Subject: Survey drone for river and coast crews

Hello,

We equip survey crews who map riverbeds and shallow coasts from the air. Battery drones bring them home too often, so we want a quadcopter drone that stays up longer and carries a green laser scanner, delivered as one set. We expect to take 60 sets a year.

The aircraft must carry 3 kg of payload. With the scanner on, it should survey for at least 90 minutes without landing. The scanner works at 532 nm and sweeps 45 degrees to each side, 30 sweeps a second. Its laser labels follow IEC 60825-1.

Crews launch from a boat's deck, so everything, propellers turning, must stay inside a 2 m square. Our flight permit is filed for 12.1 kg with the scanner and any batteries, not counting fuel. Landings are on gravel and can be rough: allow for 3 g. Keep the scanner's optics at least 80 mm off the ground.

The scanner must come off in the field without tools, and one slip of the hand must not drop it. Work near steel bridges upsets compasses, yet the heading must stay true. A person beside the aircraft must be able to stop everything that turns, even if the autopilot has hung.

It works outdoors from 0 to 40 °C, with spray about.

Please fit two 24 V outlets for XT60 plugs and one USB-A socket. If you need batteries on board, use the packs that our crews already charge: six cells, 22.2 V, 36 x 46 x 108 mm, with XT90 plugs.

Regards,
Survey equipment purchasing

# The design

**1. What has to be lifted**

The permit allows 12.1 kg without fuel. My parts estimate is about 13.9 kg, so I size everything for that. With 3.25 L of petrol (2.4 kg), take-off mass is 16.3 kg. Each rotor then lifts 16.3 x 9.81 / 4 / cos 7° = 40 N. A 3 g landing brings 16.3 x 9.81 x 3 = 480 N.

**2. Petrol for endurance, batteries for peaks**

- Hover takes about 1.6 kW with a full tank. Averaged over a flight, with electronics, it is about 1.5 kW.
- Ninety minutes need 2.25 kWh. Lithium packs at 200 Wh/kg would weigh 11 kg, before the heavier aircraft asks for more. The engine-generator set (1.8 kg) and its fuel weigh 4.2 kg.
- The bought 42 cc set gives 2.1 kW. Two of the crews' packs in series make a 44.4 V bus and cover the peaks. They hold 80 Wh, which leaves about two minutes to land if the engine stops.

**3. Large propellers inside the 2 m square**

- An 800 mm propeller needs about 230 W of ideal power at 40 N. With 58 % for blades and motor together, four take 1.6 kW. With 600 mm propellers the figure is 1.6 x 800/600 = 2.1 kW, the generator's whole output.
- Rotors stand on a 900 mm square. The discs span 1,710 mm.
- Shaft torque in hover is about 1.45 N m at 2,200 rpm. The direct-drive motor is rated at 1.8 N m and peaks at 2.7, so thrust reaches 1.85 times hover, about 75 N.
- The propellers hang below the arms. On top, they would strike the antennas, which stand 268 mm from the rotor axes. Lift pushes each bell up against its lower bearing, whose outer ring bears on a land in the motor base.

**4. Arms and a hull that carry lift and landing**

- Each arm is a 25 x 0.8 mm 7075 tube. Peak lift at the outer clamp gives 75 N x 449 mm / 357 mm³ = 94 MPa. At the 8 mm hole for an antenna lead it is about 81 MPa, before the local peak at the hole's edge.
- The clamps stand 70 mm apart between two 1.5 mm plates, 50 mm apart. One 3 mm plate weighs the same, but has 2.25 mm⁴ per mm of width against about 1,990 for two sheets tied together. Webs and cheeks tie them over the legs.
- Carbon laminate would be lighter. Our shop does not work it, and the mass shows that.

**5. Skids outside the laser's view**

- At skid height the beam's edge reaches 191 mm from the centre line (49 + 131 + 11). The rubber caps start at 236 mm, so a 500 mm track clears them.
- Legs are 22 x 1 mm tube, splayed 10°. With all 480 N on one leg, the lever at the socket is 59 mm: 28 N m / 331 mm³ = 85 MPa, plus 7 MPa of compression.
- The skids are 18 x 1.5 mm tube and stand on end caps. With one skid taking everything, 240 N x 202 mm / 296 mm³ = 164 MPa.
- A landing on a single cap is the worst. The skid gets 480 x 202 / 296 = 328 MPa; the leg, 227 mm from the cap, gets 480 x 227 / 331 = 329 MPa fore and aft. With its sideways bending and compression, that makes √(329² + 85²) + 7 = 347 MPa. 7075-T6 yields at about 500 MPa. With 0.8 mm walls, the leg would get 422 MPa and the skid 545, which bends it.

**6. A scanner that is held twice and shaken little**

- A spigot rises into a latch on the centre line. A sprung slide snaps into its groove; then a thumb screw with a cone point draws the flange tight. Either one holds alone. A single quick-release pin would drop the scanner at one wrong move.
- The latch hangs on eight 5 N/mm cushions. Under about 3.2 kg they ring at 18 Hz, half the rotors' 37 Hz. A rigid mount would pass the rotors' shake straight to the optics.
- The mirror swings at 15 Hz, which makes 30 sweeps. Mirror, barrel and rotor have about 6.3 x 10⁻⁶ kg m²; times 6,970 rad/s² that is 0.044 N m. The motor is rated at 0.08.

**7. Keeping heat and fuel apart**

- A fan on the crankshaft blows through duct, cylinder fins and cowl into a folded aluminium hood at the rear. Cylinder and muffler are thus screened from tank and electronics. The flow, about 35 L/s, is an estimate.
- The tank sits on the centre line below the engine, so burning fuel does not shift the balance sideways. It is sealed, and fills and vents through the housing's left wall.
- A servo moves the throttle through 75°, with 0.3 N m rated. The carburettor's spring torque has to be measured against that.

**8. Heading, power and stop**

- Two satellite antennas, 520 mm apart on the front arms, give heading without a compass.
- Each arm carries a supply pair and a signal lead inside its tube. On the distribution board, the generator, each motor, the converter and the autopilot's supply have a soldered fuse of their own. The packs' 80 A fuse must sit at the packs instead, because on the board it leaves their leads unguarded. This one is missed: in the link between the packs' sockets it would guard both leads, but the bends leave only 3.5 mm of that link straight. Room for the fuse has to be worked out among the leads there; the model does not have it yet.
- The radio's own stop line, or a button at the rear of the waist, opens the main switch directly. The switch's run line makes the generator controller cut the ignition and its own output. The autopilot has no part in it.

**Making 60 a year**

- Plates, webs, cradle and bezel: laser-cut, with no press tools. Duct, cowl, baffle and hood are 5052 sheet; all but the baffle are folded, with 1 mm bends.
- Clamps, pods and leg sockets: milled 6061. Motor bases, bells and hubs: turned, then milled.
- Waist, lower housing, vent hood, scanner shells and saddles: nylon powder printing, which allows ribs, bosses and undercuts without a mould. Openings for most bought parts get 0.6 mm of play.
- Dome and hatch: vacuum-formed polycarbonate, painted on both faces against petrol.
- Tank: rotationally moulded HDPE, with ports drilled afterwards.
- Arms, legs and skids: sawn tube.
- Bought: engine set, motor windings and magnets, bearings, propellers, electronics, laser, scan motor and optics.

**Assembly and service**

1. Build motors, pods and arms on the bench, and screw the vent hood to the hatch.
2. Fit clamps, boards and battery box to the lower plate; add leg boxes, standoffs and the upper plate.
3. Slide in the arms and tighten them from above.
4. Lower in the engine, fit the hood, plug the leads through the open waist, then close housing and waist.
5. Add legs, dome, batteries, hatch and propellers. Push the scanner up last.

With the dome off and its leads unplugged, an arm is freed from above and slides out. The rear right arm is the exception: the engine's cowl covers one of its clamp bolts, so the engine has to come out first. The engine comes out only after the lower housing.

**Check against the brief**

- Payload 3 kg: to be tested. The latch is laid out for 90 N, which is 3 g. The finished scanner must be weighed; I expect it just under 3 kg.
- 90 minutes: to be tested. The fuel lasts if the set burns no more than 2.4 kg / 2.25 kWh, about 1,070 g/kWh.
- 45° each way: to be tested. The 16 mm beam clears the bezel by less than 0.1 mm, and only with the pane's refraction counted. Tolerances can use that up, so the bezel's 65 mm opening must be widened.
- 30 sweeps a second: to be tested. Torque suffices, with 0.044 against 0.08 N m, but speed has hardly any margin: 45° x 94 rad/s peaks at 4,240 degrees a second, and the motor is rated at 4,300.
- 532 nm: met by the bought laser.
- Laser labels: missed. The warning plate gives them a place, but the model has no text on it. The text needs the finished scanner's laser class, highest output and pulse length, which have to be measured at the window.
- 2 m square: met, 1,710 mm.
- 12.1 kg: missed, about 13.9 kg. A lighter frame material cannot save 1.8 kg, as plates, webs, cheeks and tubes weigh only about 1.5 kg in all. Can you have the permit refiled for the weighed aircraft?
- 3 g landing: to be tested. Leg and skid tubes hold it on level skids, on one skid and on a single cap, but the nylon fittings that join them need a drop test. It must include the landing on a single cap. There the skid pries on the T fitting's two 2.8 mm walls with about (6 x 480 x 227 / 50² - 480 / 50) / 5.6 = 45 MPa, before any bending. Printed PA12 breaks at about 48, so these walls must be thickened first.
- Optics 80 mm up: met, over 110 mm. The scanner's flexible rod antenna hangs to about 41 mm and can brush stones.
- Removal without tools, two locks: met.
- Heading near steel: to be tested.
- Stop without autopilot: missed for a person who has no radio remote in hand. The waist button lies behind a gap of about 115 mm between the rear propellers, so nobody should reach for it while they turn. Each set therefore comes with two stop remotes, with guards, because a press in flight drops the aircraft. Only people who hold one may work beside it, and both remotes are tried before every launch. Can your crews work by this rule? Until you agree to it, this need stays open.
- 0 to 40 °C and spray: to be tested. Bare vents in the hatch would be open to the sky, so a hood stands 10 mm above them and reaches at least 14 mm past them. Drops that fall up to 60° off the vertical miss the vents. The gap round the hood's edge, about 4,000 mm², is larger than the vents' 3,400. The fan's flow under the hood, and the spray that it draws in from the side, must be measured.
- Outlets and packs: met, with two XT60 outlets, one USB-A socket and pockets for two 36 x 46 x 108 mm packs with XT90 plugs, though the scanner's lead takes one of the two 24 V outlets.

We will not release the design before the packs' fuse, the laser labels, the wider bezel opening and the thicker T fittings are in and the open tests are passed. The permit and the rule for the stop remotes wait for your answer.

design.py (build123d, millimetres) builds the pieces and their assembly, and ends with product, the parts list, where each made piece names the folder of its shop programs. Its other words: bodies: what moves as one, the first standing still; joins: how the copies of a body hold; joints: a tree, each at 0 in the pose drawn; after: joints that move first; holds_by: the pair that keeps a setting, or hand, or load; stops: copies that meet at the end of a range; loops: pins that close a linkage; springs: their two ends; cables: drawn only; order: each copy with the way it comes from, and how far; show: about six seconds of the product at work; comes_out: pulls right out; carries: the load of its use; yearly: how many are made in a year; spec: the ratings, loads, sizes and flows of such a product; drives: what moves each axis; tools: tool points with their payload; balances: it walks, flies, swims or balances. Part 1 of 5:

FILE: design.py
"""Hybrid survey quadcopter with a green laser scanner. The nose points to -y; the skids run along y. Left and right are as seen from the front."""

from functools import cache
from math import atan, cos, degrees, hypot, pi, radians, sin, sqrt, tan

from build123d import *


CUT = Mode.SUBTRACT
UP, DOWN = (0, 0, 1), (0, 0, -1)
CLEAR = {2.5: 2.9, 3: 3.4, 4: 4.5, 5: 5.5, 6: 6.6}  # clearance holes
PITCH = {2.5: 0.45, 3: 0.5, 4: 0.7, 5: 0.8, 6: 1}
PILOT = {2.2: 1.75, 2.9: 2.3}  # holes for thread-forming screws in nylon
LEAD, TAPE_T, BEND_R = 0.4, 0.5, 1  # lead-in chamfers; foam tape; inside a fold
PRESS_HOLE = 4.2  # for M3 clinch nuts
SINTER_PLAY, NUT_TRAP = 0.6, 5.8  # over the size of a part that goes into sintered nylon; across the flats, for an M3 nut


def polar(r, angle):
    return r * cos(radians(angle)), r * sin(radians(angle))


def turn(point, angle):
    c, s = polar(1, angle)
    return point[0] * c - point[1] * s, point[0] * s + point[1] * c


def circle_of(d, count, first=0):
    return [polar(d / 2, first + 360 * k / count) for k in range(count)]


def corners(x, y, centre=(0, 0)):
    return [(centre[0] + i * x, centre[1] + j * y) for i, j in ((1, 1), (-1, 1), (-1, -1), (1, -1))]


# ---- Skeleton
ROTOR_SQUARE, POD_Z, DIHEDRAL = 900, 504, 7
ROTOR_R = ROTOR_SQUARE / sqrt(2)
ARM_ANGLES = (-135, -45, 45, 135)
ROTOR_NAMES = ("front left rotor", "front right rotor", "rear right rotor", "rear left rotor")
BLADE_ANGLES, SPINS = (96, 97, 147, 130), (1, -1, 1, -1)  # 1: anticlockwise from above
SLOPE = tan(radians(DIHEDRAL))
TRACK, SKID_Z, SPLAY = 500, 14, 10


def arm_z(r):
    return POD_Z - (ROTOR_R - r) * SLOPE


def arm_x(r):
    """Place along an arm, from its pod, of the point at radius r."""
    return (r - ROTOR_R) / cos(radians(DIHEDRAL))


# ---- Centre frame
PLATE_T = 1.5
DECK_Z, FRAME_GAP = 420, 50
BELLY_Z, ROOF_Z = DECK_Z - PLATE_T, DECK_Z + FRAME_GAP
TOP_Z = ROOF_Z + PLATE_T
LOWER_PLATE_D, UPPER_PLATE_D = 420, 406
LOWER_OPENING_D, UPPER_OPENING_D = 124, 194
BAY_HOLES = corners(23, 44, (123, 0))  # the same four holes carry a unit between each two arms but the front ones
BAY_WINDOW_END, BAY_WINDOW_W, WINDOW_R = 148, 74, 6
SIDE_WINDOW = [(87, 53), (146, 53), (146, 112)]
ARM_WINDOW, ARM_UNIT_FEET, ARM_UNIT_ANGLES = (46, 22), [(0, 17), (0, -17)], (-135, -45, 135)
FRONT_CUT_W, HOSE_NOTCH, LEAD_WINDOW = 90, (78, 16), (-50, 50, 156, 171)  # ways of the battery box, the fuel hose and the belly's leads
STANDOFF_R, STANDOFF_AF, STANDOFF_ANGLE = 194, 5.5, 20
STANDOFF_ANGLES = [q + e for q in (0, 90, 180, 270) for e in (-STANDOFF_ANGLE, STANDOFF_ANGLE)] + [90, 270]
CLAMP_T, CLAMP_W, CLAMP_GAP, CLAMP_BOLT_Y, CLAMP_SPAN = 10, 40, 1.6, 16, 70
CLAMP_PEG_Y, CLAMP_PEG_D = 8, 5  # each half has a peg and a screw in its plate, and goes on only one way round
CLAMP_MID_R = ROTOR_R - (POD_Z - DECK_Z - FRAME_GAP / 2) / SLOPE
INNER_CLAMP_R, OUTER_CLAMP_R = CLAMP_MID_R - CLAMP_SPAN / 2, CLAMP_MID_R + CLAMP_SPAN / 2
SHORT_H, TALL_H = arm_z(INNER_CLAMP_R) - DECK_Z, arm_z(OUTER_CLAMP_R) - DECK_Z
CLAMP_SLOT, CLAMP_SLOT_DROP = (22, 9), 21
CLAMP_BOLTS = [turn((r, y), a) for a in ARM_ANGLES for r in (INNER_CLAMP_R, OUTER_CLAMP_R) for y in (-CLAMP_BOLT_Y, CLAMP_BOLT_Y)]
CLAMP_SCREWS, CLAMP_PEGS = ([turn((r, y), a) for a in ARM_ANGLES for r in (INNER_CLAMP_R, OUTER_CLAMP_R)] for y in (CLAMP_PEG_Y, -CLAMP_PEG_Y))
ARM_KEYS = [polar(INNER_CLAMP_R, a) for a in ARM_ANGLES]
TAB_H, TAB_PLAY = 1.3, 0.2  # pegs and tabs in the plates
# over each leg two cheeks and a web make a box of the plates, and carry a landing's load on to the arms' clamps
WEB_X, WEB_L, WEB_TABS, WEB_TAB_L, WEB_WINDOWS = 156.5, 210, (-98, -62, 62, 98), 10, {0: 16, 42: 30, -42: 30, 80: 30, -80: 30}
CHEEK_T, CHEEK_END, CHEEK_TAB, CHEEK_NOSE, CHEEK_WINDOW, WINDOW_H = 6, 196.5, (172, 185), 16, (168.5, 189), 33

# ---- Arms and pods; x runs outward along the arm from the motor's axis
ARM_D, ARM_WALL = 25, 0.8
ARM_END_X, ARM_L = -42, 486
ARM_PIN_X, ARM_PIN_D, ARM_KEY_D, ARM_LEAD_D = -48, 3.2, 3.3, 8
ARM_KEY_X = arm_x(INNER_CLAMP_R) + (ARM_D - ARM_WALL) / 2 * SLOPE
POD_D, POD_H, POD_FLOOR, POD_WALL, POD_FLARE, POD_NECK_X = 68, 29, 3, 1.5, 36.5, -40
POD_TOP = POD_H / 2
SLEEVE_X, SLEEVE_LUG_X, SLEEVE_LUG, SLEEVE_PLAY = -96, -42, (11, 20.5), 0.2  # drawn tube comes within 0.1 of its size
PINCH_XS, PINCH_Z, PINCH_SEAT, SLIT, HEAD_BORE = (-88, -70), 16.3, 4.5, 1.5, 6
POD_SAW_D, POD_SAW_END = 40, (-68, 31)  # the slit runs out in the saw's arc
POD_WIRE_D, POD_PHASE_SLOT, POD_PHASE_X = 18, (18, 7), 24.5
LID_T, LID_SCREWS, LID_BOSS_D = 1, circle_of(60, 4, 45), 7
LAMP_D = 8
ESC_SIZE, ESC_FEET = (32, 50, 8), [(0, 20), (0, -20)]

# ---- Motors; z from the arm's axis
MOTOR_HOLES, PILOT_D, PILOT_H = circle_of(40, 4, 45), 26, 2
BASE_TOP_D, SKIRT_D, SKIRT_Z, BASE_WEB_Z = 64, 80, -24, -21.5
BASE_WINDOW, BASE_SPOKE, BASE_NOTCH_W = (14.5, 30), 9, 18
STATOR_D, STATOR_BORE, STATOR_Z, STACK_H, SLOTS, POLES = 100, 76, -37, 8, 36, 42
BELL_D, MAGNET_RING_Z, RING_BORE, AIR_GAP = 107, (-43.5, -26.5), 104.4, 0.4
BEARING_D, SHAFT_D, BEARING_H, INNER_RING_D, LAND_D = 21, 12, 5, 14.9, 18.5  # 6801
UPPER_BEARING_Z, LOWER_BEARING_Z = -19, STATOR_Z
BEARING_PRESS, BEARING_SLIDE, SEAT_PRESS = 0.006, 0.01, 0.005  # the lower outer ring is held (K7), the upper one floats (H7), the shaft is k5
WAVE_WASHER, WAVE_H = (20.4, 17.6, 0.35), 0.8  # it preloads both bearings with 20 N
BELL_Z, BELL_WEB_Z, BELL_HUB_Z, BELL_RIM_D, SPOKES, SPOKE_W = -45, -41, -38.5, 98, 6, 7
SHOULDER_D, SHAFT_HEAD, SHAFT_PRESS, SHAFT_BORE = 14.5, (15, 2), 0.04, 7
SHAFT_TOP, RETAINER_T = UPPER_BEARING_Z + BEARING_H - 1.5, 2
HUB_D, PROP_Z, PROP_PILOT, HUB_SEAT_Z, HUB_BORE = 32, -66, (10, 6), -51, 6
PROP_HOLES, HUB_HOLES = circle_of(23, 4), circle_of(23, 4, 45)  # the propeller's standard face: four M3 on a 23 mm circle
PROP_D, PROP_PITCH, PROP_HUB_D, PROP_HUB_H, PROP_WASHER_T = 800, 270, 40, 11, 2
# radius, chord, leading edge ahead of the blade's axis, thickness
BLADE = [(16, 22, 11, 8), (32, 24, 12, 8), (52, 32, 15, 7.5), (76, 52, 19, 7), (105, 71, 23, 7), (145, 76, 25, 6.5), (200, 69, 24, 5.5), (260, 57, 21, 4.5),
         (320, 43, 16, 3.4), (370, 28, 9, 2.2), (PROP_D / 2, 12, 0, 1)]

# ---- Antennas on the arms
ANTENNA_R, SADDLE_D, SADDLE_L, SADDLE_EAR, SADDLE_SCREW_Y = 368, 30, 32, (14, 44, 5), 17.5
POST_D, HELIX_POST_H, DISC_POST_H, POST_FLOOR, ANTENNA_FEET = 26, 30, 82, 7, [(7.5, 0), (-7.5, 0)]
HELIX_SIZE, DISC_SIZE, NUT_SINK = (41, 66), (60, 13), 1.5

# ---- Landing gear; z runs up the leg
LEG_D, LEG_WALL, SKID_D, SKID_WALL = 22, 1, 18, 1.5
SKID_L, SKID_CAP, CAP_DIMPLE = 466, (28, 26, 16), (9, 1.5)
SOCKET_X = TRACK / 2 - (BELLY_Z - SKID_Z) * tan(radians(SPLAY))
SOCKET_FLANGE, SOCKET_HOLES, SOCKET_UNDER = (-19, 22, -21, 21), corners(14, 15.5), -10
SOCKET_D, SOCKET_END, SOCKET_FLOOR, SOCKET_LUG, SOCKET_LUG_END = 27, -72, -8, (11, 20), -57
SOCKET_PINCH_ZS, SOCKET_PINCH_X, SOCKET_SAW_D, SOCKET_SAW_END = (-50, -36), 15.3, 50, (34, -40)
TEE_D, TEE_H, TEE_CROSS, TEE_FLOOR, TEE_EAR, TEE_SCREWS = 27, 68, (24, 50), 13, (11, 42), corners(16.5, 19, (0, 39))
TEE_PLAY, TEE_SLIT = 0.4, 2.6  # in both bores; the slit closes on the smallest tube in the largest bore
TEE_BOLT_Z, TEE_BOLT_GRIP, LEG_BOLT_HOLE = 39, 26, 3.2  # a cross bolt keeps the skid from turning on the leg
LEG_L = (BELLY_Z - SKID_Z) / cos(radians(SPLAY)) + SOCKET_FLOOR - TEE_FLOOR
LEG_BOLTS = [(s * (SOCKET_X + x), s * y) for s in (1, -1) for x, y in SOCKET_HOLES]

# ---- Waist ring, dome and hatch
RING_R, RING_WALL, RING_TOP = 205, 1.6, 476
RING_RIB = (7, 2, 36)  # depth, thickness and half angle
COLLAR_R, COLLAR_W, COLLAR_Z = 215, 38, 426
RING_SCREW_R, RING_SCREW_ANGLE, RING_BOSS, RING_PLAY = 198, 24, (8, 11), 0.5
RING_SCREWS = [polar(RING_SCREW_R, q + e) for q in (0, 90, 180, 270) for e in (-RING_SCREW_ANGLE, RING_SCREW_ANGLE)]
PANEL_X, PANEL_T, PANEL_SIZE, PANEL_Z = 202, 3, (76, 26), 445
ARMING_Y, IGNITION_Y, USB_Y, USB_SIZE = 29, 12, -22, (15, 8)
DOME_Z, DOME_TOP, DOME_R, DOME_CORNER, DOME_TURN = RING_TOP + 0.5, 582, 260, 40, 50
DOME_SHEET, DOME_TRIM, DOME_WALL = 1.5, 4, 1.2
HATCH_W, HATCH_WALL, HATCH_LIFT = 108, 1, 0.1
HATCH_END, DOME_NOTCH_R, DOME_NOTCH_GAP = 116, 128, 2  # both covers stop short of the outlet hood
DOME_OPENINGS = [(-146, -52), (-38, 38)]  # for the batteries; for the air that the fan draws
DOME_OPENING_W, HATCH_VENTS, HATCH_VENT = 96, range(-30, 31, 12), (82, 7)
VENT_HOOD, VENT_HOOD_T, VENT_HOOD_GAP = (116, 96), 1.5, 10
VENT_FOOT_D, VENT_FOOT_ANGLES, VENT_FOOT_LEAN = 8, (29, 151, 209, 331), 11  # beside the vents, and inside the dome's opening
DOME_SCREW_ANGLES, HATCH_SCREW_ANGLE, DOME_SCREW_LEAN, DOME_WASHER_T = (250, 290, 20, 160), 270, 43, 0.8
BRACKET_ANGLES = (*DOME_SCREW_ANGLES, HATCH_SCREW_ANGLE)
ANCHOR_LEAN, ANCHOR_SIZE = 18, (12, 6)  # the hatch's rear screw goes into a nut that is bonded under the dome
BRACKET_X, BRACKET_W, BRACKET_T, BRACKET_PEG_X = (168, 199), 11, 4, 174

# ---- Lower housing
HOUSING_R, HOUSING_KNEE, HOUSING_WALL, HOUSING_SIDE, HOUSING_REAR = 204, 410, 1.8, 155, 175
FLOOR_Z, FLOOR_T, FLOOR_OVAL, FLOOR_Y = 322, 3, (72, 82), -22
CHEEK = (132, -62, 55, 342)  # half width, front, rear, underside
NOSE_TOP, NOSE_LEAN = (0, -198, 400), 42.5
NOSE_BROW, NOSE_JAW, BLUE_PLATE, BLUE_PLATE_S, INTAKE, INTAKE_S = (124, 37), (80, 112), (116, 25, 1), 16, (53, 64), 73
NOSE_RIB, VISOR = (58, 62, 108, 3), (16, -56, -52, 6)  # x, from and to down the face, thickness; half width, front, rear, depth
DRAINS, DRAIN_D, REAR_DRAIN = [(52, -46), (-52, -46)], 5, (0, 52)
EYE_AT, EYE_LEAN, EYE_CONE, EYE_BORE = (99, -167, 371), 30, (36, 58, 44), 28
HOUSING_EARS, HOUSING_BOSSES, HOUSING_GRIP = corners(162, 45), corners(72, 168), 4
OUTLET_AT, OUTLET_BODY, OUTLET_SCREW_Y = (86, -30, 326), (8.6, 16), 12.5  # XT60E panel socket
DATA_AT, DATA_D, DAM_Z = (86, 0, 326), 8, 341  # M8 socket; inside, a collar keeps running fuel out of each socket
RADIO_AT, RADIO_ANGLE, RADIO_SIZE, RADIO_FEET = (127, -83, 336), -41, (70, 46, 11), [(29, 0), (-29, 0)]
ROD_AT, ROD_LEAN, ROD_L, ROD_HOLE = (143, 104, 388), 23, 135, 6.4
TANK_Z, TANK_KNEE, TANK_TOP, TANK_R, TANK_SIDE, TANK_WALL = 346, 396, 410, (87, 168), 136, 2  # 3.3 L
SUMP_R, SUMP_Z = (21, 29), 331  # a well in the middle keeps the pickup covered at any tilt of flight
PICKUP_AT, GAUGE_AT, FILL_AT, BREATHER_AT, TANK_PORT_D = (0, 0), (18, 0), (-100, 14), (-100, -14), 10
ELBOW_H, ELBOW_L, HOSE_D, HOSE_BORE = 3.2, 10, 6, 3
# the tank is sealed: it is filled by pump, and breathes and overflows, through the housing's left wall
FILLER_Y, NIPPLE_Y, BULKHEAD_Z, BULKHEAD_ELBOW, FILLER_D, FILLER_L = 72, -72, 402, -9, 10, 13
TANK_PADS, TANK_PAD = corners(30, 76), (24, 16, 12)  # the pads are squeezed 29 %
TANK_KEY_Y, TANK_KEY_TOP, TANK_KEY_PLAY = 44, 397, 1.5  # four ribs beside the tank's flats keep it from turning
TANK_RIB_ANGLES, TANK_RIB_T, TANK_GROOVE = (64, 116, 235, 305), 2.4, (60, 3, 42)
# a ridge across the tank's grooves leads the air to the breather, and lifts the breather's mouth to the full level
RIDGE_FOOT, RIDGE_Z, RIDGE_TOP, RIDGE_DRAFT = (160, 50), TANK_TOP - 6, TANK_TOP + 2, 60

# ---- Engine bay
ISOLATORS, ISOLATOR_SIZE = corners(68, 40), (20, 30)
CRADLE_Z, CRADLE_T, CRADLE_SIZE, CRADLE_RING = DECK_Z + ISOLATOR_SIZE[1], 3, (158, 102), (116, 100)
ENGINE_FEET, ENGINE_FLANGE, ENGINE_FLANGE_Z = corners(50, 32), (116, 76), (460, 466)
CASE_D, CASE_TOP, CYLINDER_Z, HEAD_Y, PORT_X = 66, 537, 508, 108, 36
CRANK_D, FAN_SEAT_D, FAN_Z, FAN_KEY, FAN_STUD = 15, 10, 540, (3, 8), (8, 8)
FAN_D, FAN_EYE_D, FAN_H, FAN_T, FAN_HUB, FAN_BLADES, FAN_SWEEP = 100, 66, 14, 1.5, (20, 10), 11, 25
GENERATOR_D, GENERATOR_Z = 92, (422, 452)
GUARD_D, GUARD_WALL, GUARD_Z, GUARD_SLOTS = 104, 1.4, (417, 446), 36  # the engine moves up to 4 on its isolators
GUARD_SCREWS, GUARD_LUGS = circle_of(136, 3), (70, 110, 205, 255, 285)
CARB_Y, CARB_L, FILTER_L, PORT_SCREW, MUFFLER_Y, MUFFLER_X, GASKET_T = 52, 28, 22, 15.5, 64, 80, 2
MUFFLER_STAY, MUFFLER_GRIP, WEDGE_WASHER = (33, 11), 43, (9, 5.4, 1.8)  # three long screws go right through the can; the third stands on the cylinder's head
EXHAUST_X, EXHAUST_Z, EXHAUST_D, EXHAUST_END = 62, 515, 12, 186
THROTTLE_X, SERVO_Y, LEVER_R, LEVER_Z, THROTTLE_RANGE = -50, 4, 14, 530, 75
SERVO_BODY, SERVO_MID_Y, SERVO_EAR_Z, SERVO_EAR_PITCH = (15, 35, 30), -5, 517, 43
SERVO_FEET = [(THROTTLE_X, SERVO_MID_Y + y) for y in (-9, 9)]
LINK_T, LINK_PIN_D = 1.5, 3
DUCT_T, DUCT_TOP, DUCT_FLANGE, CORNER_RELIEF = 0.8, 556, 9, 0.4
DUCT_PLAN = [(-61, -57), (61, -57), (61, 30), (25, 96), (-25, 96), (-61, 30)]  # the roof between its bends
DUCT_SCREWS = corners(68, 32, (0, -12))
BAFFLE_T, BAFFLE_SCREWS, BAFFLE_MOUTH = 1, [polar(54, a) for a in (-120, -60, 0)], [(-32, 36), (32, 36), (32, 82), (24, 95), (-24, 95), (-32, 82)]
DUCT_Z = CASE_TOP + BAFFLE_T
COWL_T, COWL_R, COWL_Z, COWL_TOP = 1, BEND_R, 478, CASE_TOP - 0.3
COWL_X, COWL_Y, COWL_END = (-33.4, 82), 12, 112  # the floor between its bends: sides, front and rear
COWL_KNEE = COWL_Z + COWL_T + COWL_R
COWL_FLANGE_Z, COWL_FLANGE_END, COWL_FRONT_X = CASE_TOP - COWL_T - COWL_R, (96, 78), (35, 81)
COWL_FLANGE_X = COWL_X[1] + COWL_T + 2 * COWL_R
COWL_FEET, COWL_HANGER, COWL_SCREWS = [(-27, 26), (42, 24)], [(0, 95)], [(91, 26), (91, 66)]
COWL_ACCESS_D = 11
COWL_SIDES = (COWL_X[0] - COWL_R - COWL_T, COWL_X[1] + COWL_R + COWL_T)
SEAL_T, SEAL_Y = 6, (104, COWL_END)  # foam between cowl and hood, as it is squeezed
HOOD_T, HOOD_Y, HOOD_KNEE, HOOD_ENDS, HOOD_LEAN, HOOD_FACE_L, HOOD_FLANGE = 0.8, 103, 145, (194, 174), 68, 72, 10
HOOD_X, HOOD_ROOF = (COWL_SIDES[0] - SEAL_T, COWL_SIDES[1] + SEAL_T), DUCT_Z + SEAL_T  # inside
HOOD_SCREWS, HOOD_GROMMET, HOOD_GROMMET_D = [(-48.5, 118), (-48.5, 180), (97, 134), (97, 166)], (139, CYLINDER_Z), 20
LOUVRES, LOUVRE, PIPE_HOLE = [*range(-33, 38, 10), 82], (56, 7), (26, 22)
BATTERY_SIZE, BATTERY_X, BATTERY_Y, BOX_WALL = (36, 46, 108), 23.75, -102, 1.5
BOX_PLAY, BOX_EARS = (0.3, 1.75), [(48, BATTERY_Y), (-48, BATTERY_Y)]  # the pockets take packs 2 off their size, and 10 % of swelling
TONGUE_L, TONGUE_W, TONGUE_T = 25, 24, 2.5  # the outer walls are as thick as their tongues
BARB, BARB_LAND, BARB_UNDERCUT = 4, 0.6, 0.8  # the land at the barb's tip bears on the pack's flat end, inside its rounded edge
PACK_PAD, PACK_PAD_SQUEEZED, SIDE_PAD = (15, 15, 12), 9, (15, 15, 7)  # each presses with about 13 N
MONITOR_SIZE, MONITOR_AT = (5, 24, 26), (-112, 477)
XT90, XT90_Y, XT90_Z = (21, 10), -68.8, 484
UNIT_FOOT, UNIT_GRIP, BAY_UNIT = 3, 4.5, (54, 98)
TOP_UNITS = ("computer", "autopilot", "receiver", "modem", "ignition", "pilot supply")  # screwed down from above
TRAY_DAMPER, TRAY_T, AUTOPILOT_FEET = (10, 10), 1.5, [(0, 36), (0, -36)]
BOARD_T, BOARD_POST = 1.6, 8
XT60, XT30, SENSE_PLUG = (15.8, 8.2, 24, 7.2), (10.2, 5.2, 20, 5), (9.9, 4.5, 8, 2)  # length, width, height when mated, pitch
# place on the board and the way from the minus to the plus pin
SOURCE_PLUG = (2, -42, 0)  # generator
LOAD_PLUGS = [(-21, 11.5, 90), (-21, 0, 90), (-21, 34.5, 90), (-21, 23, 90), (8, 44, 0), (-9, 44, 0)]  # four speed controllers, converter, autopilot's supply
BATTERY_PADS, BATTERY_PAD_D = [(-19, -25), (-13.5, -42)], 4.4  # plus and minus, for soldered leads
SENSE_AT = (-22, -12, 90)
FUSE_SIZE = (12, 5, 4)
FUSES = [(-9, 0, 0), (-9, 11.5, 0), (-9, 23, 0), (-9, 34.5, 0), (9, 32, 90), (2, 32, 90), (2, -30, 90)]  # four speed controllers, converter, autopilot's supply, generator

# ---- Payload latch
DAMPERS, DAMPER_SIZE, DAMPER_NECK, DAMPER_WASHER_T, SLEEVE_D = corners(40, 30), (20, 12), 10, 1.2, 6  # a cushion on each side of the floor, on a through bolt
DAMPER_PAD_Z = FLOOR_Z - 3
HANGER_T, HANGER_SIZE, HANGER_HOLE = 3, (102, 84), 54
HANGER_Z, SLEEVE_TOP = DAMPER_PAD_Z - DAMPER_SIZE[1] - HANGER_T, FLOOR_Z + FLOOR_T + DAMPER_SIZE[1]
LATCH_D, LATCH_Z, LATCH_TOP = 62, 260, 274
NECK_FLANGE, NECK_HOLES, NECK_CUP_D, NECK_FLOOR = (76, 5), circle_of(69, 4), 58, 5
LATCH_SCREWS, STEM_D, STEM_TOP, GROOVE_D, LATCH_DOWEL, DOWEL_HOLE = corners(23, 10), 24, 283, 17.5, (0, -18), 3.98
NOSE_D, NOSE_END, GUIDE_Z, GUIDE_D, STEM_PLAY = 17, 300, (284, 296), (28, 21), 0.2  # the spigot's nose is in its guide before the slide is pushed aside
LOCK_Z, LOCK_DROP, LOCK_DEPTH, LOCK_SCREW = 265.5, 0.4, 3.2, (6, 25, 16, 7)  # the screw's cone meets a seat that lies lower, and draws the flange up tight
SLIDE_T, SLIDE_W, SLIDE_Y, SLIDE_HOLE, SLIDE_TRAVEL, SLIDE_PLAY = 3, 34, (-22, 17), 25, 3.5, 0.2
BUTTON_W, BUTTON_Y = 12, -35
SLIDE_Z = LATCH_TOP - SLIDE_T - SLIDE_PLAY
SPRING_D, SPRING_WIRE, SPRING_L, SPRING_FREE, SPRING_COILS, SPRING_XS = 3, 0.4, 12, 14.5, 12, (4, -4)
SPIGOT_FLANGE, SPIGOT_HOLES = (54, 10), circle_of(40, 4, 45)

# ---- Scanner
SCAN_Y, SCAN_FOOT_Z, SCAN_BELLY, SCAN_ROOF, SCAN_WALL, SCAN_CORNER = (-160, 110), 100, 113, 246, 2, 22
# y, half width, shoulder, half width of the roof, roof, knuckle, half width of the belly
SCAN_ROWS = [(-165, 104, 197, 92, 201, 140, 93), (-142, 105, 201, 94, 207, 141, 95), (-66, 111, 219, 74, SCAN_ROOF, 145, 99),
             (-8, 115, 234, 92, SCAN_ROOF, 147, 103), (120, 115, 236, 92, SCAN_ROOF, 147, 103)]
SCAN_SIDE = [(SCAN_Y[0], 166), (SCAN_Y[0], 138), (-128, 138), (-115, SCAN_BELLY), (88, SCAN_BELLY), (SCAN_Y[1], 136), (SCAN_Y[1], 258), (SCAN_Y[0] + 40, 258)]
SEAM_Z, SEAM_LEAN, SEAM_GAP = 178, 4.3, 0.6
GRIP_RECESS = (88, -8, 58, 127)  # inner x, front, rear, ceiling
SCAN_FOOT_Y, SCAN_FOOT = 76, [(SCAN_FOOT_Z, 92, 12, 13), (SCAN_BELLY, 90, 15, 18), (132, 90, 17, 18)]  # z, x, half width and half length
WINDOW_AT, WINDOW_LEAN, WINDOW_SIZE, WINDOW_T = (49, -80, 125), 13, (68, 88), 2
BEZEL, BEZEL_T, BEZEL_SCREWS, APERTURE = (70, 104), 1, corners(25, 48.5), (65, 82)
RECESS_W, RECESS_FLARE = 87, 35  # the flanks beside the window stand clear of the beam at both ends of its sweep
LENS_AT, LENS_RECESS = (-45, -100), (50, 32, 10)
STATUS_AT, STATUS_SIZE = (-8, 25), (128, 100, 17)
WARNING_AT, WARNING_SIZE = (-59, 48), (42, 18)
RATING_AT, RATING_SIZE, VENT_AT, VENT_SIZE = (-39, 8), (118, 48), (47, 38), (42, 44)
SCAN_FAN, SCAN_FAN_HOLES, VENT_BORE, OUTLET_SLOTS, OUTLET_SLOT = (40, 40, 10), corners(16, 16), 35, range(146, 168, 7), (70, 3)
STUB_AT, STUB_L, SCAN_ROD_AT, SCAN_ROD_L = (109, -112, 201), 20, (48, 96, 118), 82
TOP_PLATE, TOP_PLATE_T, PILLARS, PILLAR_L = (140, 132), 4, corners(58, 54), 60
SCAN_SOCKETS, SCAN_SOCKET_D = [(54, 26)], 12
SCAN_DECK_Z, SCAN_DECK_T, SCAN_DECK = 178, 3, [(-92, -122), (92, -122), (101, -10), (101, 92), (-101, 92), (-101, -10)]
SCAN_POSTS = [(92, -60), (-92, -60), (88, 74), (-88, 74)]
MIRROR_AT, MIRROR_TUBE, SCAN_MOTOR_Y, SCAN_MOTOR_D, SCAN_RANGE = (WINDOW_AT[0], -76, 145), (28, 22), (-50, -26), 44, 45
MIRROR_D, MIRROR_T, MIRROR_SINK, BARREL_END, HUB_FLAT, BEAM_D = 25, 2, 1, 14.5, 10.5, 16
# centre, size, feet, 1 on the deck or -1 under it
SCAN_UNITS = {"laser": ((WINDOW_AT[0], 29), (58, 100, 44), corners(22, 42), -1), "supply": ((-42, 29), (66, 96, 36), [(24, 42), (-24, -42)], -1),
              "imu": ((0, 25), (64, 64, 44), corners(26, 26), 1), "recorder": ((26, -96), (100, 44, 14), [(44, 14), (-44, -14)], 1)}
SCAN_MOTOR_FEET = [(MIRROR_AT[0] + x, -38) for x in (-16, 16)]
CAMERA_FEET = [(LENS_AT[0] + x, LENS_AT[1] + 8) for x in (-13, 13)]
SCAN_DECK_WINDOWS = [((-12, -44), (72, 44)), ((0, 25), (40, 62)), ((64, 20), (56, 48)), ((-64, 22), (56, 46)), ((26, -94), (68, 38)), ((-76, -24), (24, 26)), ((-60, -106), (40, 14))]

# ---- Plugs on the boxed units: the side that each stands on (0 is +x), its place along that side, and the width of a large one
# those that are joined after the decks are closed stand under a window of the upper plate, or behind the rear waist segment
PLUG, PLUG_Z, POLE_PITCH = (5, 6, 6), 10, 5.5
PLUGS = {
    "controller": {"phases": (270, -11, 19), "servo": (270, 5), "temperature": (270, 13), "ignition": (270, 21),
                   "power": (180, -17, 14), "stop": (90, 3), "data": (90, -5), "left cells": (90, -13), "right cells": (90, -21)},
    "converter": {"plus": (270, -18), "minus": (270, -9), "computer": (270, 4), "autopilot": (90, 7),
                  "right outlet": (0, -40), "radio": (0, -28), "lamp plus": (0, -16), "lamp minus": (0, -7), "usb": (0, 14), "left outlet": (0, 40)},
    "main switch": {"in": (0, -7, 9), "out": (0, 7, 9), "button": (180, 9), "radio": (180, 0), "controller": (180, -9)},
    "pilot supply": {"in": (270, 0), "out": (90, 0)},
    "computer": {"supply": (90, 0), "autopilot": (180, 14), "modem": (270, 14), "radio": (270, 2), "camera": (270, -10)},
    "autopilot": {"motor 1": (180, -36), "motor 2": (180, -28), "motor 3": (180, 4), "motor 4": (180, 12), "sense": (180, -20), "computer": (180, -12), "compass": (180, -4),
                  "receiver": (90, -12), "controller": (90, 0), "fuel": (90, 12), "backup": (270, -8), "supply": (0, -24)},
    "receiver": {"data": (270, 0), "payload": (90, 0), "left": (180, -6), "right": (180, 6)},
    "modem": {"data": (90, 0), "antenna": (180, 0)},
    "ignition": {"spark": (270, -6), "hall": (180, 0), "supply": (90, -8), "switch": (90, 4)},
    "recorder": {"plus": (90, -42), "minus": (90, -34), "motor": (90, -6), "laser": (90, 10), "imu": (90, 24), "antenna": (90, 40), "camera": (180, 0), "stub": (0, 4)},
    "imu": {"data": (270, 14), "position": (0, -16)}, "laser": {"drive": (90, 0)}, "supply": {"drive": (90, 0), "recorder": (270, -14), "fan": (180, -10)},
}
ESC_INLET, ESC_PHASES, ESC_OUTLET, ESC_LAMP = (-14, 5, 3), (-6.4, -2.7, 2.7), (11, 5.5), (11, 14, 4)  # plugs of supply, phases and lamp, all on top
GENERATOR_LEADS, FUEL_INLET, SERVO_LEAD, THERMISTOR = (-22, 20, 457.5), (-61.5, 26, 496), (-57.5, -17, 499), (-15, HEAD_Y, CYLINDER_Z)


# ---- Places
def seat(at, way=UP):
    """The place of a screw or unit whose own z points along way."""
    return Location(Plane(at, z_dir=way))


def point(place, *p):
    return tuple(round(v, 3) for v in (place * Pos(*p)).position)


def way(place, *v):
    return tuple(round(c, 5) for c in (place * Pos(*v)).position - place.position)


def lean(angle, toward):
    """A direction that leans by angle from +z toward the azimuth."""
    return (*polar(sin(radians(angle)), toward), cos(radians(angle)))


def dome_seat(azimuth, lift=0, slope=DOME_SCREW_LEAN):
    normal = Vector(lean(slope, azimuth))
    return seat(Vector(0, 0, DOME_TOP - DOME_R) + normal * (DOME_R + lift), normal)


def hatch_seats(lift=0):
    return [dome_seat(HATCH_SCREW_ANGLE, lift), dome_seat(HATCH_SCREW_ANGLE - 180, lift, ANCHOR_LEAN)]


def vent_hood_seats(lift=0):
    return [dome_seat(a, lift, VENT_FOOT_LEAN) for a in VENT_FOOT_ANGLES]


HERE = Location()
ARMS = [Rot(0, 0, a) * Pos(ROTOR_R, 0, POD_Z) * Rot(0, -DIHEDRAL, 0) for a in ARM_ANGLES]
ROTORS = [arm * Rot(0, 0, b - a) for arm, a, b in zip(ARMS, ARM_ANGLES, BLADE_ANGLES)]
MASTS = [Rot(0, 0, a) * Pos(ANTENNA_R, 0, arm_z(ANTENNA_R)) for a in ARM_ANGLES[:3]]
ALONG_ARM, ALONG_LEG = Rot(0, -DIHEDRAL, 0), Rot(0, -SPLAY, 0)
SOCKETS = [Rot(0, 0, a) * Pos(SOCKET_X, 0, BELLY_Z) for a in (0, 180)]
TEES = [Rot(0, 0, a) * Pos(TRACK / 2, 0, SKID_Z) * ALONG_LEG for a in (0, 180)]
BAY_X = sum(x for x, _ in BAY_HOLES) / 4
BAY_FEET = [(x - BAY_X, y) for x, y in BAY_HOLES]
NOSE = Pos(NOSE_TOP) * Rot(180 - NOSE_LEAN, 0, 0)  # z out of the face, -y down it
EYES = [seat((s * EYE_AT[0], *EYE_AT[1:]), lean(180 - EYE_LEAN, -90)) for s in (-1, 1)]
OUTLETS = [Pos(s * OUTLET_AT[0], *OUTLET_AT[1:]) for s in (1, -1)]
FILLER, NIPPLE = (Location(Plane((-HOUSING_SIDE, y, BULKHEAD_Z), x_dir=(0, -y, 0), z_dir=(-1, 0, 0))) for y in (FILLER_Y, NIPPLE_Y))  # z outward, x along the hose
PICKUP, GAUGE = (Pos(*p, TANK_TOP) * Rot(0, 0, a) for p, a in ((PICKUP_AT, 180), (GAUGE_AT, -90)))
FILL, BREATHER = (Pos(*p, RIDGE_TOP) * Rot(0, 0, 180) for p in (FILL_AT, BREATHER_AT))
RODS = [seat((s * ROD_AT[0], *ROD_AT[1:]), lean(180 - ROD_LEAN, a)) for s, a in ((1, 0), (-1, 180))]
RADIO = Pos(RADIO_AT) * Rot(0, 0, RADIO_ANGLE) * Rot(0, 90, 0)  # z out of the fin, x down
RADIO_TOP, RADIO_SLOT = RADIO * Pos(-RADIO_SIZE[0] / 2, 0, 7) * Rot(0, -90, 0), (20, 9)  # where its leads go up into the housing
PANEL = Rot(0, 0, 90) * Pos(PANEL_X, 0, PANEL_Z) * Rot(0, 90, 0)
SEAM = Pos(0, 0, SEAM_Z) * Rot(SEAM_LEAN, 0, 0)
WINDOW = Pos(WINDOW_AT) * Rot(-WINDOW_LEAN, 0, 0)
BROW_LEAN = 23.5
STATUS = Pos(0, *SCAN_SIDE[0]) * Rot(90 - BROW_LEAN, 0, 0) * Pos(STATUS_AT)
STUB, SCAN_ROD = seat(STUB_AT, (1, 0, 0)), seat(SCAN_ROD_AT, lean(180 - ROD_LEAN, 0))
MIRROR = Pos(MIRROR_AT) * Rot(90, 0, 0)  # z forward along the beam, -y down


def bay(angle, z):
    return Rot(0, 0, angle) * Pos(BAY_X, 0, z)


def plug_seat(size, side, along, *_):
    """The foot of a plug on a unit's side; its z points along the lead."""
    return Rot(0, 0, side) * Pos(size[side // 90 % 2] / 2, along, PLUG_Z) * ALONG_X


def over_arm(angle):
    return Rot(0, 0, angle) * Pos(CLAMP_MID_R, 0, TOP_Z)


def scan_place(name):
    centre, _, _, side = SCAN_UNITS[name]
    return Pos(*centre, SCAN_DECK_Z + SCAN_DECK_T) if side > 0 else Pos(*centre, SCAN_DECK_Z) * Rot(0, 180, 0)


TRAY_Z, BOARD_Z = TOP_Z + TRAY_DAMPER[1], DECK_Z + BOARD_POST
FAN_PLACE = Pos(*VENT_AT, SCAN_DECK_Z - UNIT_FOOT - SCAN_UNITS["laser"][1][2]) * Rot(0, 180, 0)  # on the laser's ribs
AUTOPILOT, BOARD = bay(180, TRAY_Z + TRAY_T), bay(0, BOARD_Z)
# place, size, feet and cooling ribs of each boxed unit
UNITS = {"controller": (bay(180, DECK_Z), (*BAY_UNIT, 26), BAY_FEET, 6), "converter": (bay(90, DECK_Z), (*BAY_UNIT, 20), BAY_FEET, 6),
         "computer": (bay(0, TOP_Z), (*BAY_UNIT, 26), BAY_FEET, 6), "autopilot": (AUTOPILOT, (45, 95, 14), AUTOPILOT_FEET, 0),
         "main switch": (Pos(0, -166, DECK_Z), (64, 30, 14), [(24, 0), (-24, 0)], 0), "pilot supply": (Pos(-173, -41, TOP_Z), (22, 36, 11), [(0, 12), (0, -12)], 0),
         **{name: (over_arm(a), (44, 44, high), ARM_UNIT_FEET, 0) for name, a, high in zip(("receiver", "modem", "ignition"), ARM_UNIT_ANGLES, (13, 13, 19))},
         **{name: (scan_place(name), size, feet, 7 * (side < 0)) for name, (_, size, feet, side) in SCAN_UNITS.items()}}


def unit_feet(*names):
    return [point(UNITS[n][0], *f, 0)[:2] for n in names for f in UNITS[n][2]]


# ---- Features that many pieces share; each works on the part that is being built
def rod(d, a, b, mode=Mode.ADD):
    a, b = Vector(a), Vector(b)
    with Locations(seat((a + b) / 2, b - a)):
        Cylinder(d / 2, (b - a).length, mode=mode)


def posts(d, spots, z0, z1, mode=Mode.ADD, at=HERE):
    with Locations(*[at * Pos(x, y, (z0 + z1) / 2) for x, y in spots]):
        Cylinder(d / 2, abs(z1 - z0), mode=mode)


def post(d, z0, z1, mode=Mode.ADD, at=HERE):
    posts(d, [(0, 0)], z0, z1, mode, at)


def cone(d0, d1, z0, z1, mode=Mode.ADD, at=HERE):
    with Locations(at * Pos(0, 0, (z0 + z1) / 2)):
        Cone(d0 / 2, d1 / 2, z1 - z0, mode=mode)


def prism(sketch, z0, z1, mode=Mode.ADD, at=HERE):
    extrude(at * Pos(0, 0, z0) * sketch, z1 - z0, dir=way(at, 0, 0, 1), mode=mode)


def outline(points, r=0, inset=0):
    with BuildSketch() as s:
        Polygon(*points, align=None)
        if inset:
            offset(amount=-inset, kind=Kind.INTERSECTION)
        if r:
            fillet(s.vertices(), r)
    return s.sketch


def block(x0, x1, y0, y1, z0, z1, r=0, mode=Mode.ADD, at=HERE):
    prism(outline([(x0, y0), (x1, y0), (x1, y1), (x0, y1)], r), z0, z1, mode, at)


def pad(size, z0, z1, r=0, mode=Mode.ADD, at=HERE):
    block(-size[0] / 2, size[0] / 2, -size[1] / 2, size[1] / 2, z0, z1, r, mode, at)


def hexagon(af, z0, z1, mode=Mode.ADD, at=HERE):
    prism(outline(circle_of(af / cos(pi / 6), 6)), z0, z1, mode, at)


def spin(profile, mode=Mode.ADD, at=HERE):
    """Revolves points (r, z) about z."""
    revolve(at * Rot(90, 0, 0) * outline(profile), Axis(point(at, 0, 0, 0), way(at, 0, 0, 1)), mode=mode)


def slot(length, width):
    with BuildSketch() as s:
        SlotOverall(length, width)
    return s.sketch


def teardrop(d, flat, reach):
    """A circle drawn out along +x to a flat of that width."""
    far = hypot(reach, flat / 2)
    side = sqrt(far**2 - d**2 / 4)
    x, y = (d / 2 * (reach * d / 2 - flat / 2 * side) / far**2, d / 2 * (flat / 2 * d / 2 + reach * side) / far**2)
    with BuildSketch() as s:
        with BuildLine():
            Polyline((x, -y), (reach, -flat / 2), (reach, flat / 2), (x, y))
            ThreePointArc((x, y), (-d / 2, 0), (x, -y))
        make_face()
    return s.sketch


def petals(r0, r1, count, spoke, corner, first=0):
    """Windows between straight spokes."""
    with BuildSketch() as s:
        Circle(r1)
        Circle(r0, mode=CUT)
        with PolarLocations(r1, count, first):
            Rectangle(2 * r1, spoke, mode=CUT)
        fillet([v for v in s.vertices() if abs(v.Y) > 0.01], corner)
    return s.sketch


def folded(sketch, flaps, thick, at):
    """A sheet and the flaps that are folded from it. A flap: the two ends of its edge (the sheet lies to their left), degrees down,
    its sketch (x back along the edge from its middle, y from the end of the bend) and its own flaps."""
    prism(sketch, 0, thick, at=at)
    for a, b, angle, face, more in flaps:
        edge, hinge = at * flap_edge(a, b), -BEND_R if angle > 0 else thick + BEND_R
        width = (Vector(b) - Vector(a)).length
        section = edge * ALONG_Y * outline(corners(width / 2, thick / 2, (0, thick / 2)))
        revolve(section, Axis(point(edge, 0, 0, hinge), way(edge, -angle / abs(angle), 0, 0)), abs(angle))
        folded(face, more, thick, edge * Pos(0, 0, hinge) * Rot(-angle, 0, 0) * Pos(0, 0, -hinge))


def flap_edge(a, b):
    return Location(Plane((Vector(a) + Vector(b)) / 2, x_dir=Vector(a) - Vector(b), z_dir=UP))


def pierced(sketch, d, spots):
    with BuildSketch() as s:
        add(sketch)
        with Locations(*spots):
            Circle(d / 2, mode=CUT)
    return s.sketch


ALONG_X, ALONG_Y = Location(Plane.YZ), Location(Plane.XZ)  # sketches in (y, z) toward +x, and in (x, z) toward -y


# ==== Centre frame
def frame_plate_sketch(d, opening, window_from, holes, shut=None):
    """shut: the bay whose middle and first side window stay closed."""
    with BuildSketch() as s:
        Circle(d / 2)
        Circle(opening / 2, mode=CUT)
        with Locations(*[Rot(0, 0, a) * Pos((window_from + BAY_WINDOW_END) / 2, 0) for a in range(0, 360, 90) if a != shut]):
            RectangleRounded(BAY_WINDOW_END - window_from, BAY_WINDOW_W, WINDOW_R, mode=CUT)
        with PolarLocations(CLAMP_MID_R, 4, 45):
            SlotOverall(*ARM_WINDOW, mode=CUT)
        for side in (1, -1):
            window = outline([(x, side * y) for x, y in SIDE_WINDOW][::side], WINDOW_R)
            with Locations(*[Rot(0, 0, a) for a in range(0, 360, 90) if a != shut or side > 0]):
                add(window, mode=CUT)
        with Locations(*[(side * (WEB_X + PLATE_T / 2), y) for side in (1, -1) for y in WEB_TABS]):
            Rectangle(PLATE_T + TAB_PLAY, WEB_TAB_L + TAB_PLAY, mode=CUT)
        with Locations(*corners(sum(CHEEK_TAB) / 2, CHEEK_Y)):
            Rectangle(CHEEK_TAB[1] - CHEEK_TAB[0] + TAB_PLAY, CHEEK_T + TAB_PLAY, mode=CUT)
        for size, spots in holes + [(CLAMP_PEG_D + TAB_PLAY, CLAMP_PEGS)]:
            with Locations(*spots):
                Circle(size / 2, mode=CUT)
    return s.sketch


def bay_holes(*angles):
    return [turn(p, a) for a in angles for p in BAY_HOLES]


CHEEK_Y = SOCKET_HOLES[0][1]
FRAME_HOLES = CLAMP_SCREWS + LEG_BOLTS + [polar(STANDOFF_R, a) for a in STANDOFF_ANGLES]
LOWER_UNIT_HOLES, TOP_UNIT_HOLES = unit_feet("converter", "controller", "main switch"), unit_feet("computer", "receiver", "modem", "ignition", "pilot supply")
HOUSING_SCREWS = HOUSING_EARS + HOUSING_BOSSES
LOWER_PRESS_HOLES, UPPER_PRESS_HOLES = HOUSING_SCREWS + BOX_EARS + CLAMP_BOLTS, TOP_UNIT_HOLES + HOOD_SCREWS


def make_lower_plate():
    holes = [(CLEAR[3], FRAME_HOLES + bay_holes(0) + LOWER_UNIT_HOLES + RING_SCREWS + GUARD_SCREWS), (CLEAR[6], ISOLATORS), (PRESS_HOLE, LOWER_PRESS_HOLES)]
    with BuildPart() as p:
        extrude(frame_plate_sketch(LOWER_PLATE_D, LOWER_OPENING_D, 92, holes), PLATE_T)
        block(-HOSE_NOTCH[0], 0, -HOSE_NOTCH[1] / 2, HOSE_NOTCH[1] / 2, 0, PLATE_T, WINDOW_R, CUT)
        block(*LEAD_WINDOW, 0, PLATE_T, WINDOW_R, CUT)
    return p.part


def make_upper_plate():
    pegs = [polar(BRACKET_PEG_X, a) for a in BRACKET_ANGLES]
    holes = [(CLEAR[3], FRAME_HOLES + CLAMP_BOLTS + ARM_KEYS + bay_holes(180) + pegs), (PRESS_HOLE, UPPER_PRESS_HOLES)]
    with BuildPart() as p:
        extrude(frame_plate_sketch(UPPER_PLATE_D, UPPER_OPENING_D, 110, holes, shut=90), PLATE_T)  # at the rear it is the outlet hood's floor
        block(-FRONT_CUT_W / 2, FRONT_CUT_W / 2, -BAY_WINDOW_END, 0, 0, PLATE_T, WINDOW_R, CUT)
        block(0, BAY_WINDOW_END, -BAY_WINDOW_W / 2, BAY_WINDOW_W / 2, 0, PLATE_T, WINDOW_R, CUT)  # room for the leads over the distribution board
    return p.part


def make_leg_web():
    with BuildPart() as p:
        with BuildSketch():
            Rectangle(WEB_L, FRAME_GAP)
            with Locations(*[(x, 0) for x in WEB_TABS]):
                Rectangle(WEB_TAB_L, FRAME_GAP + 2 * TAB_H)
            with Locations((CHEEK_Y, 0), (-CHEEK_Y, 0)):
                Rectangle(CHEEK_T + 2 * TAB_PLAY, CHEEK_NOSE + 2 * TAB_PLAY, mode=CUT)
            for x, width in WEB_WINDOWS.items():
                with Locations((x, 0)):
                    RectangleRounded(width, WINDOW_H, min(12, width / 2 - 1), mode=CUT)
        extrude(amount=PLATE_T)
    return p.part


CHEEK_BOLTS = [SOCKET_X + x for x, y in SOCKET_HOLES if y > 0]

def make_leg_cheek():
    """The leg socket's bolts pass through its two posts."""
    face, half = WEB_X + PLATE_T, FRAME_GAP / 2
    with BuildPart() as p:
        block(face, CHEEK_END, -half, half, 0, CHEEK_T)
        block(*CHEEK_TAB, -half - TAB_H, half + TAB_H, 0, CHEEK_T)
        block(face - TAB_H, face, -CHEEK_NOSE / 2, CHEEK_NOSE / 2, 0, CHEEK_T)
        block(*CHEEK_WINDOW, -WINDOW_H / 2, WINDOW_H / 2, 0, CHEEK_T, WINDOW_R, CUT)
        posts(CLEAR[3], [(x, CHEEK_T / 2) for x in CHEEK_BOLTS], -half, half, CUT, ALONG_Y)
    return p.part


CLAMP_BORE, CLAMP_TAP_DEPTH = ARM_D + SLEEVE_PLAY, 6


def clamp_half(height):
    """Half an arm clamp on its plate; the tube's axis passes at that height, rising along x."""
    axis = Pos(0, 0, height) * ALONG_ARM * ALONG_X
    with BuildPart() as p:
        pad((CLAMP_T, CLAMP_W), 0, height - CLAMP_GAP / 2, 1)
        posts(CLAMP_PEG_D, [(0, -CLAMP_PEG_Y)], -TAB_H, 0)
        post(CLAMP_BORE, -CLAMP_T, CLAMP_T, CUT, axis)
        posts(CLEAR[3], [(0, CLAMP_BOLT_Y), (0, -CLAMP_BOLT_Y)], 0, height, CUT)
        posts(3, [(0, CLAMP_PEG_Y)], 0, CLAMP_TAP_DEPTH, CUT)
        if height > FRAME_GAP / 2:
            prism(slot(*CLAMP_SLOT), -CLAMP_T, CLAMP_T, CUT, Pos(0, 0, height - CLAMP_SLOT_DROP) * ALONG_X)
            post(3, 0, height, CUT)
    return p.part


def make_tall_clamp():
    return clamp_half(TALL_H)


def make_short_clamp():
    return clamp_half(SHORT_H)


# ==== Arms
def tube(d, wall, length):
    with BuildPart() as p:
        post(d, 0, length)
        post(d - 2 * wall, 0, length, CUT)
    return p.part


def arm_tube_holes(lead):
    """Place along the arm, side (1 on top) and diameter."""
    return [(ARM_PIN_X, 1, ARM_PIN_D), (ARM_KEY_X, 1, ARM_KEY_D)] + [(arm_x(ANTENNA_R), 1, ARM_LEAD_D)] * lead


def arm_tube(lead):
    with BuildPart() as p:
        post(ARM_D, ARM_END_X - ARM_L, ARM_END_X, at=ALONG_X)
        post(ARM_D - 2 * ARM_WALL, ARM_END_X - ARM_L, ARM_END_X, CUT, ALONG_X)
        for x, side, d in arm_tube_holes(lead):
            rod(d, (x, 0, 0), (x, 0, side * ARM_D), CUT)
    return p.part


def make_antenna_arm_tube():
    return arm_tube(True)


def make_plain_arm_tube():
    return arm_tube(False)


def pod_room():
    with BuildSketch() as s:
        Circle(POD_D / 2 - POD_WALL)
        with Locations(*LID_SCREWS):
            Circle(LID_BOSS_D / 2, mode=CUT)
        fillet([v for v in s.vertices() if abs(v.Y) > 0.01], 4.5)
    return s.sketch


def pinch(at, mode=CUT):
    """Counterbore, clearance and thread of an M3 screw across a slit; its head lies toward +z."""
    post(HEAD_BORE, PINCH_SEAT, 20, mode, at)
    post(CLEAR[3], 0, PINCH_SEAT, mode, at)
    post(3, -20, 0, mode, at)


POD_PINCHES = [seat((x, 0, PINCH_Z), (0, 1, 0)) for x in PINCH_XS]
LID_TAP_DEPTH = 7


def pod_outline():
    with BuildSketch() as s:
        add(teardrop(POD_D, POD_H, POD_FLARE), rotation=180)
        Rectangle(-POD_NECK_X, POD_H, align=(Align.MAX, Align.CENTER))
        fillet([v for v in s.vertices() if abs(v.X + POD_FLARE) < 0.01], 6.5)
    return s.sketch


def make_motor_pod():
    with BuildPart() as p:
        prism(pod_outline(), -POD_TOP, POD_TOP)
        prism(teardrop(POD_H, *SLEEVE_LUG), SLEEVE_X, POD_NECK_X, at=ALONG_X * Rot(0, 0, 90))
        block(SLEEVE_LUG_X, 0, -POD_H, POD_H, POD_TOP, POD_H, mode=CUT)
        prism(pod_room(), POD_FLOOR - POD_TOP, POD_TOP, CUT)
        bore = ARM_D + SLEEVE_PLAY
        post(bore, SLEEVE_X, ARM_END_X, CUT, ALONG_X)
        cone(bore + 2 * LEAD, bore, SLEEVE_X, SLEEVE_X + LEAD, CUT, ALONG_X)
        post(POD_WIRE_D, ARM_END_X, -POD_D / 4, CUT, ALONG_X)
        post(LAMP_D, POD_D / 4, POD_D, CUT, ALONG_X)
        post(PILOT_D, -POD_TOP, 0, CUT)
        posts(CLEAR[4], MOTOR_HOLES, -POD_TOP, 0, CUT)
        prism(slot(*POD_PHASE_SLOT), -POD_TOP, 0, CUT, Pos(POD_PHASE_X, 0) * Rot(0, 0, 90))
        posts(2.5, LID_SCREWS, POD_TOP - LID_TAP_DEPTH, POD_TOP, CUT)
        posts(2.5, ESC_FEET, -POD_TOP, 0, CUT)
        posts(3, [(ARM_PIN_X, 0)], 0, SLEEVE_LUG[1], CUT)
        for at in POD_PINCHES:
            pinch(at)
        prism(slot(100 + POD_SAW_D, POD_SAW_D), -SLIT / 2, SLIT / 2, CUT, ALONG_Y * Pos(POD_SAW_END[0] - 50, POD_SAW_END[1]))
    return p.part


def make_pod_lid():
    with BuildPart() as p:
        post(POD_D, 0, LID_T)
        posts(CLEAR[2.5], LID_SCREWS, 0, LID_T, CUT)
    return p.part


# ==== Motors; turned profiles are points (r, z)
BASE_TOP_Z = -POD_TOP + PILOT_H
BASE_OUTSIDE = [(STATOR_BORE / 2 - 0.02 - LEAD, STATOR_Z), (STATOR_BORE / 2 - 0.02, STATOR_Z + LEAD), (STATOR_BORE / 2 - 0.02, STATOR_Z + STACK_H),
                (SKIRT_D / 2, STATOR_Z + STACK_H), (SKIRT_D / 2, SKIRT_Z), (BASE_TOP_D / 2, -POD_TOP), (PILOT_D / 2 - 0.03, -POD_TOP),
                (PILOT_D / 2 - 0.03, BASE_TOP_Z - LEAD), (PILOT_D / 2 - 0.03 - LEAD, BASE_TOP_Z)]
SEAT_R, SLIDE_R, WAVE_Z = (BEARING_D - BEARING_PRESS) / 2, (BEARING_D + BEARING_SLIDE) / 2, UPPER_BEARING_Z - WAVE_H
BASE_INSIDE = [(SEAT_R + LEAD, STATOR_Z), (SEAT_R, STATOR_Z + LEAD), (SEAT_R, LOWER_BEARING_Z + BEARING_H), (LAND_D / 2, LOWER_BEARING_Z + BEARING_H),
               (LAND_D / 2, WAVE_Z), (SLIDE_R, WAVE_Z), (SLIDE_R, BASE_TOP_Z - LEAD), (SLIDE_R + LEAD, BASE_TOP_Z)]
BASE_ROOM = (PILOT_D / 2, STATOR_BORE / 2 - 2)
BASE_NOTCH_Z = STATOR_Z + STACK_H


def base_windows():
    return petals(*BASE_WINDOW, 4, BASE_SPOKE, 3.2, 45)


def make_motor_base():
    with BuildPart() as p:
        spin(BASE_OUTSIDE + BASE_INSIDE[::-1])
        spin([(BASE_ROOM[0], STATOR_Z), (BASE_ROOM[1], STATOR_Z), (BASE_ROOM[1], BASE_WEB_Z), (BASE_ROOM[0], BASE_WEB_Z)], CUT)
        prism(base_windows(), STATOR_Z, 0, CUT)
        block(BASE_WINDOW[1], SKIRT_D, -BASE_NOTCH_W / 2, BASE_NOTCH_W / 2, STATOR_Z, BASE_NOTCH_Z, mode=CUT)  # way of the phase leads
        posts(4, MOTOR_HOLES, STATOR_Z, 0, CUT)
    return p.part


BELL_OUTSIDE = [(BELL_D / 2, BELL_Z), (BELL_D / 2, BELL_Z + 1), (BELL_D / 2, MAGNET_RING_Z[0]), (RING_BORE / 2 - 0.03, MAGNET_RING_Z[0]),
                (RING_BORE / 2 - 0.03, BELL_WEB_Z - LEAD), (RING_BORE / 2 - 0.03 - LEAD, BELL_WEB_Z), (HUB_D / 2, BELL_WEB_Z), (HUB_D / 2, BELL_HUB_Z),
                (SHOULDER_D / 2, BELL_HUB_Z), (SHOULDER_D / 2, LOWER_BEARING_Z)]
BELL_INSIDE = [(SHAFT_D / 2 + LEAD, BELL_Z), (SHAFT_D / 2, BELL_Z + LEAD), (SHAFT_D / 2, LOWER_BEARING_Z)]


def bell_windows():
    return petals(HUB_D / 2 + 1, BELL_RIM_D / 2, SPOKES, SPOKE_W, 4.2, 30)


def make_motor_bell():
    with BuildPart() as p:
        spin(BELL_OUTSIDE + BELL_INSIDE[::-1])
        prism(bell_windows(), BELL_Z, 0, CUT)
        posts(3, HUB_HOLES, BELL_Z, 0, CUT)
    return p.part


SHAFT_END_Z = BELL_Z - SHAFT_HEAD[1]
SHAFT_OUTSIDE = [(SHAFT_HEAD[0] / 2 - 0.03 - LEAD, SHAFT_END_Z), (SHAFT_HEAD[0] / 2 - 0.03, SHAFT_END_Z + LEAD), (SHAFT_HEAD[0] / 2 - 0.03, BELL_Z),
                 ((SHAFT_D + SHAFT_PRESS) / 2, BELL_Z), ((SHAFT_D + SHAFT_PRESS) / 2, LOWER_BEARING_Z - 1), ((SHAFT_D + SEAT_PRESS) / 2, LOWER_BEARING_Z - 0.5),
                 ((SHAFT_D + SEAT_PRESS) / 2, SHAFT_TOP - LEAD), (SHAFT_D / 2 - LEAD, SHAFT_TOP)]
SHAFT_THREAD_L = 9


def make_motor_shaft():
    with BuildPart() as p:
        spin([(0, SHAFT_END_Z), *SHAFT_OUTSIDE, (0, SHAFT_TOP)])
        post(SHAFT_BORE, SHAFT_END_Z, SHAFT_TOP - SHAFT_THREAD_L, CUT)
        post(4, SHAFT_END_Z, SHAFT_TOP, CUT)
    return p.part


SPACER_BORE, SPACER_L = SHAFT_D + 0.2, UPPER_BEARING_Z - LOWER_BEARING_Z - BEARING_H


def make_bearing_spacer():
    return tube(SHOULDER_D, (SHOULDER_D - SPACER_BORE) / 2, SPACER_L)


RETAINER_Z = UPPER_BEARING_Z + BEARING_H
RETAINER_OUTSIDE = [(SHAFT_D / 2 - 0.1 - LEAD, -1.2), (SHAFT_D / 2 - 0.1, -1.2 + LEAD), (SHAFT_D / 2 - 0.1, 0), (SHOULDER_D / 2, 0), (SHOULDER_D / 2, RETAINER_T)]


def make_shaft_retainer():
    with BuildPart() as p:
        spin([(CLEAR[4] / 2, -1.2), *RETAINER_OUTSIDE, (CLEAR[4] / 2, RETAINER_T)])
    return p.part


HUB_END_Z = PROP_Z - PROP_PILOT[1]
HUB_OUTSIDE = [(PROP_PILOT[0] / 2 - 0.04 - LEAD, HUB_END_Z), (PROP_PILOT[0] / 2 - 0.04, HUB_END_Z + LEAD), (PROP_PILOT[0] / 2 - 0.04, PROP_Z),
               (HUB_D / 2 - LEAD, PROP_Z), (HUB_D / 2, PROP_Z + LEAD), (HUB_D / 2, BELL_Z)]
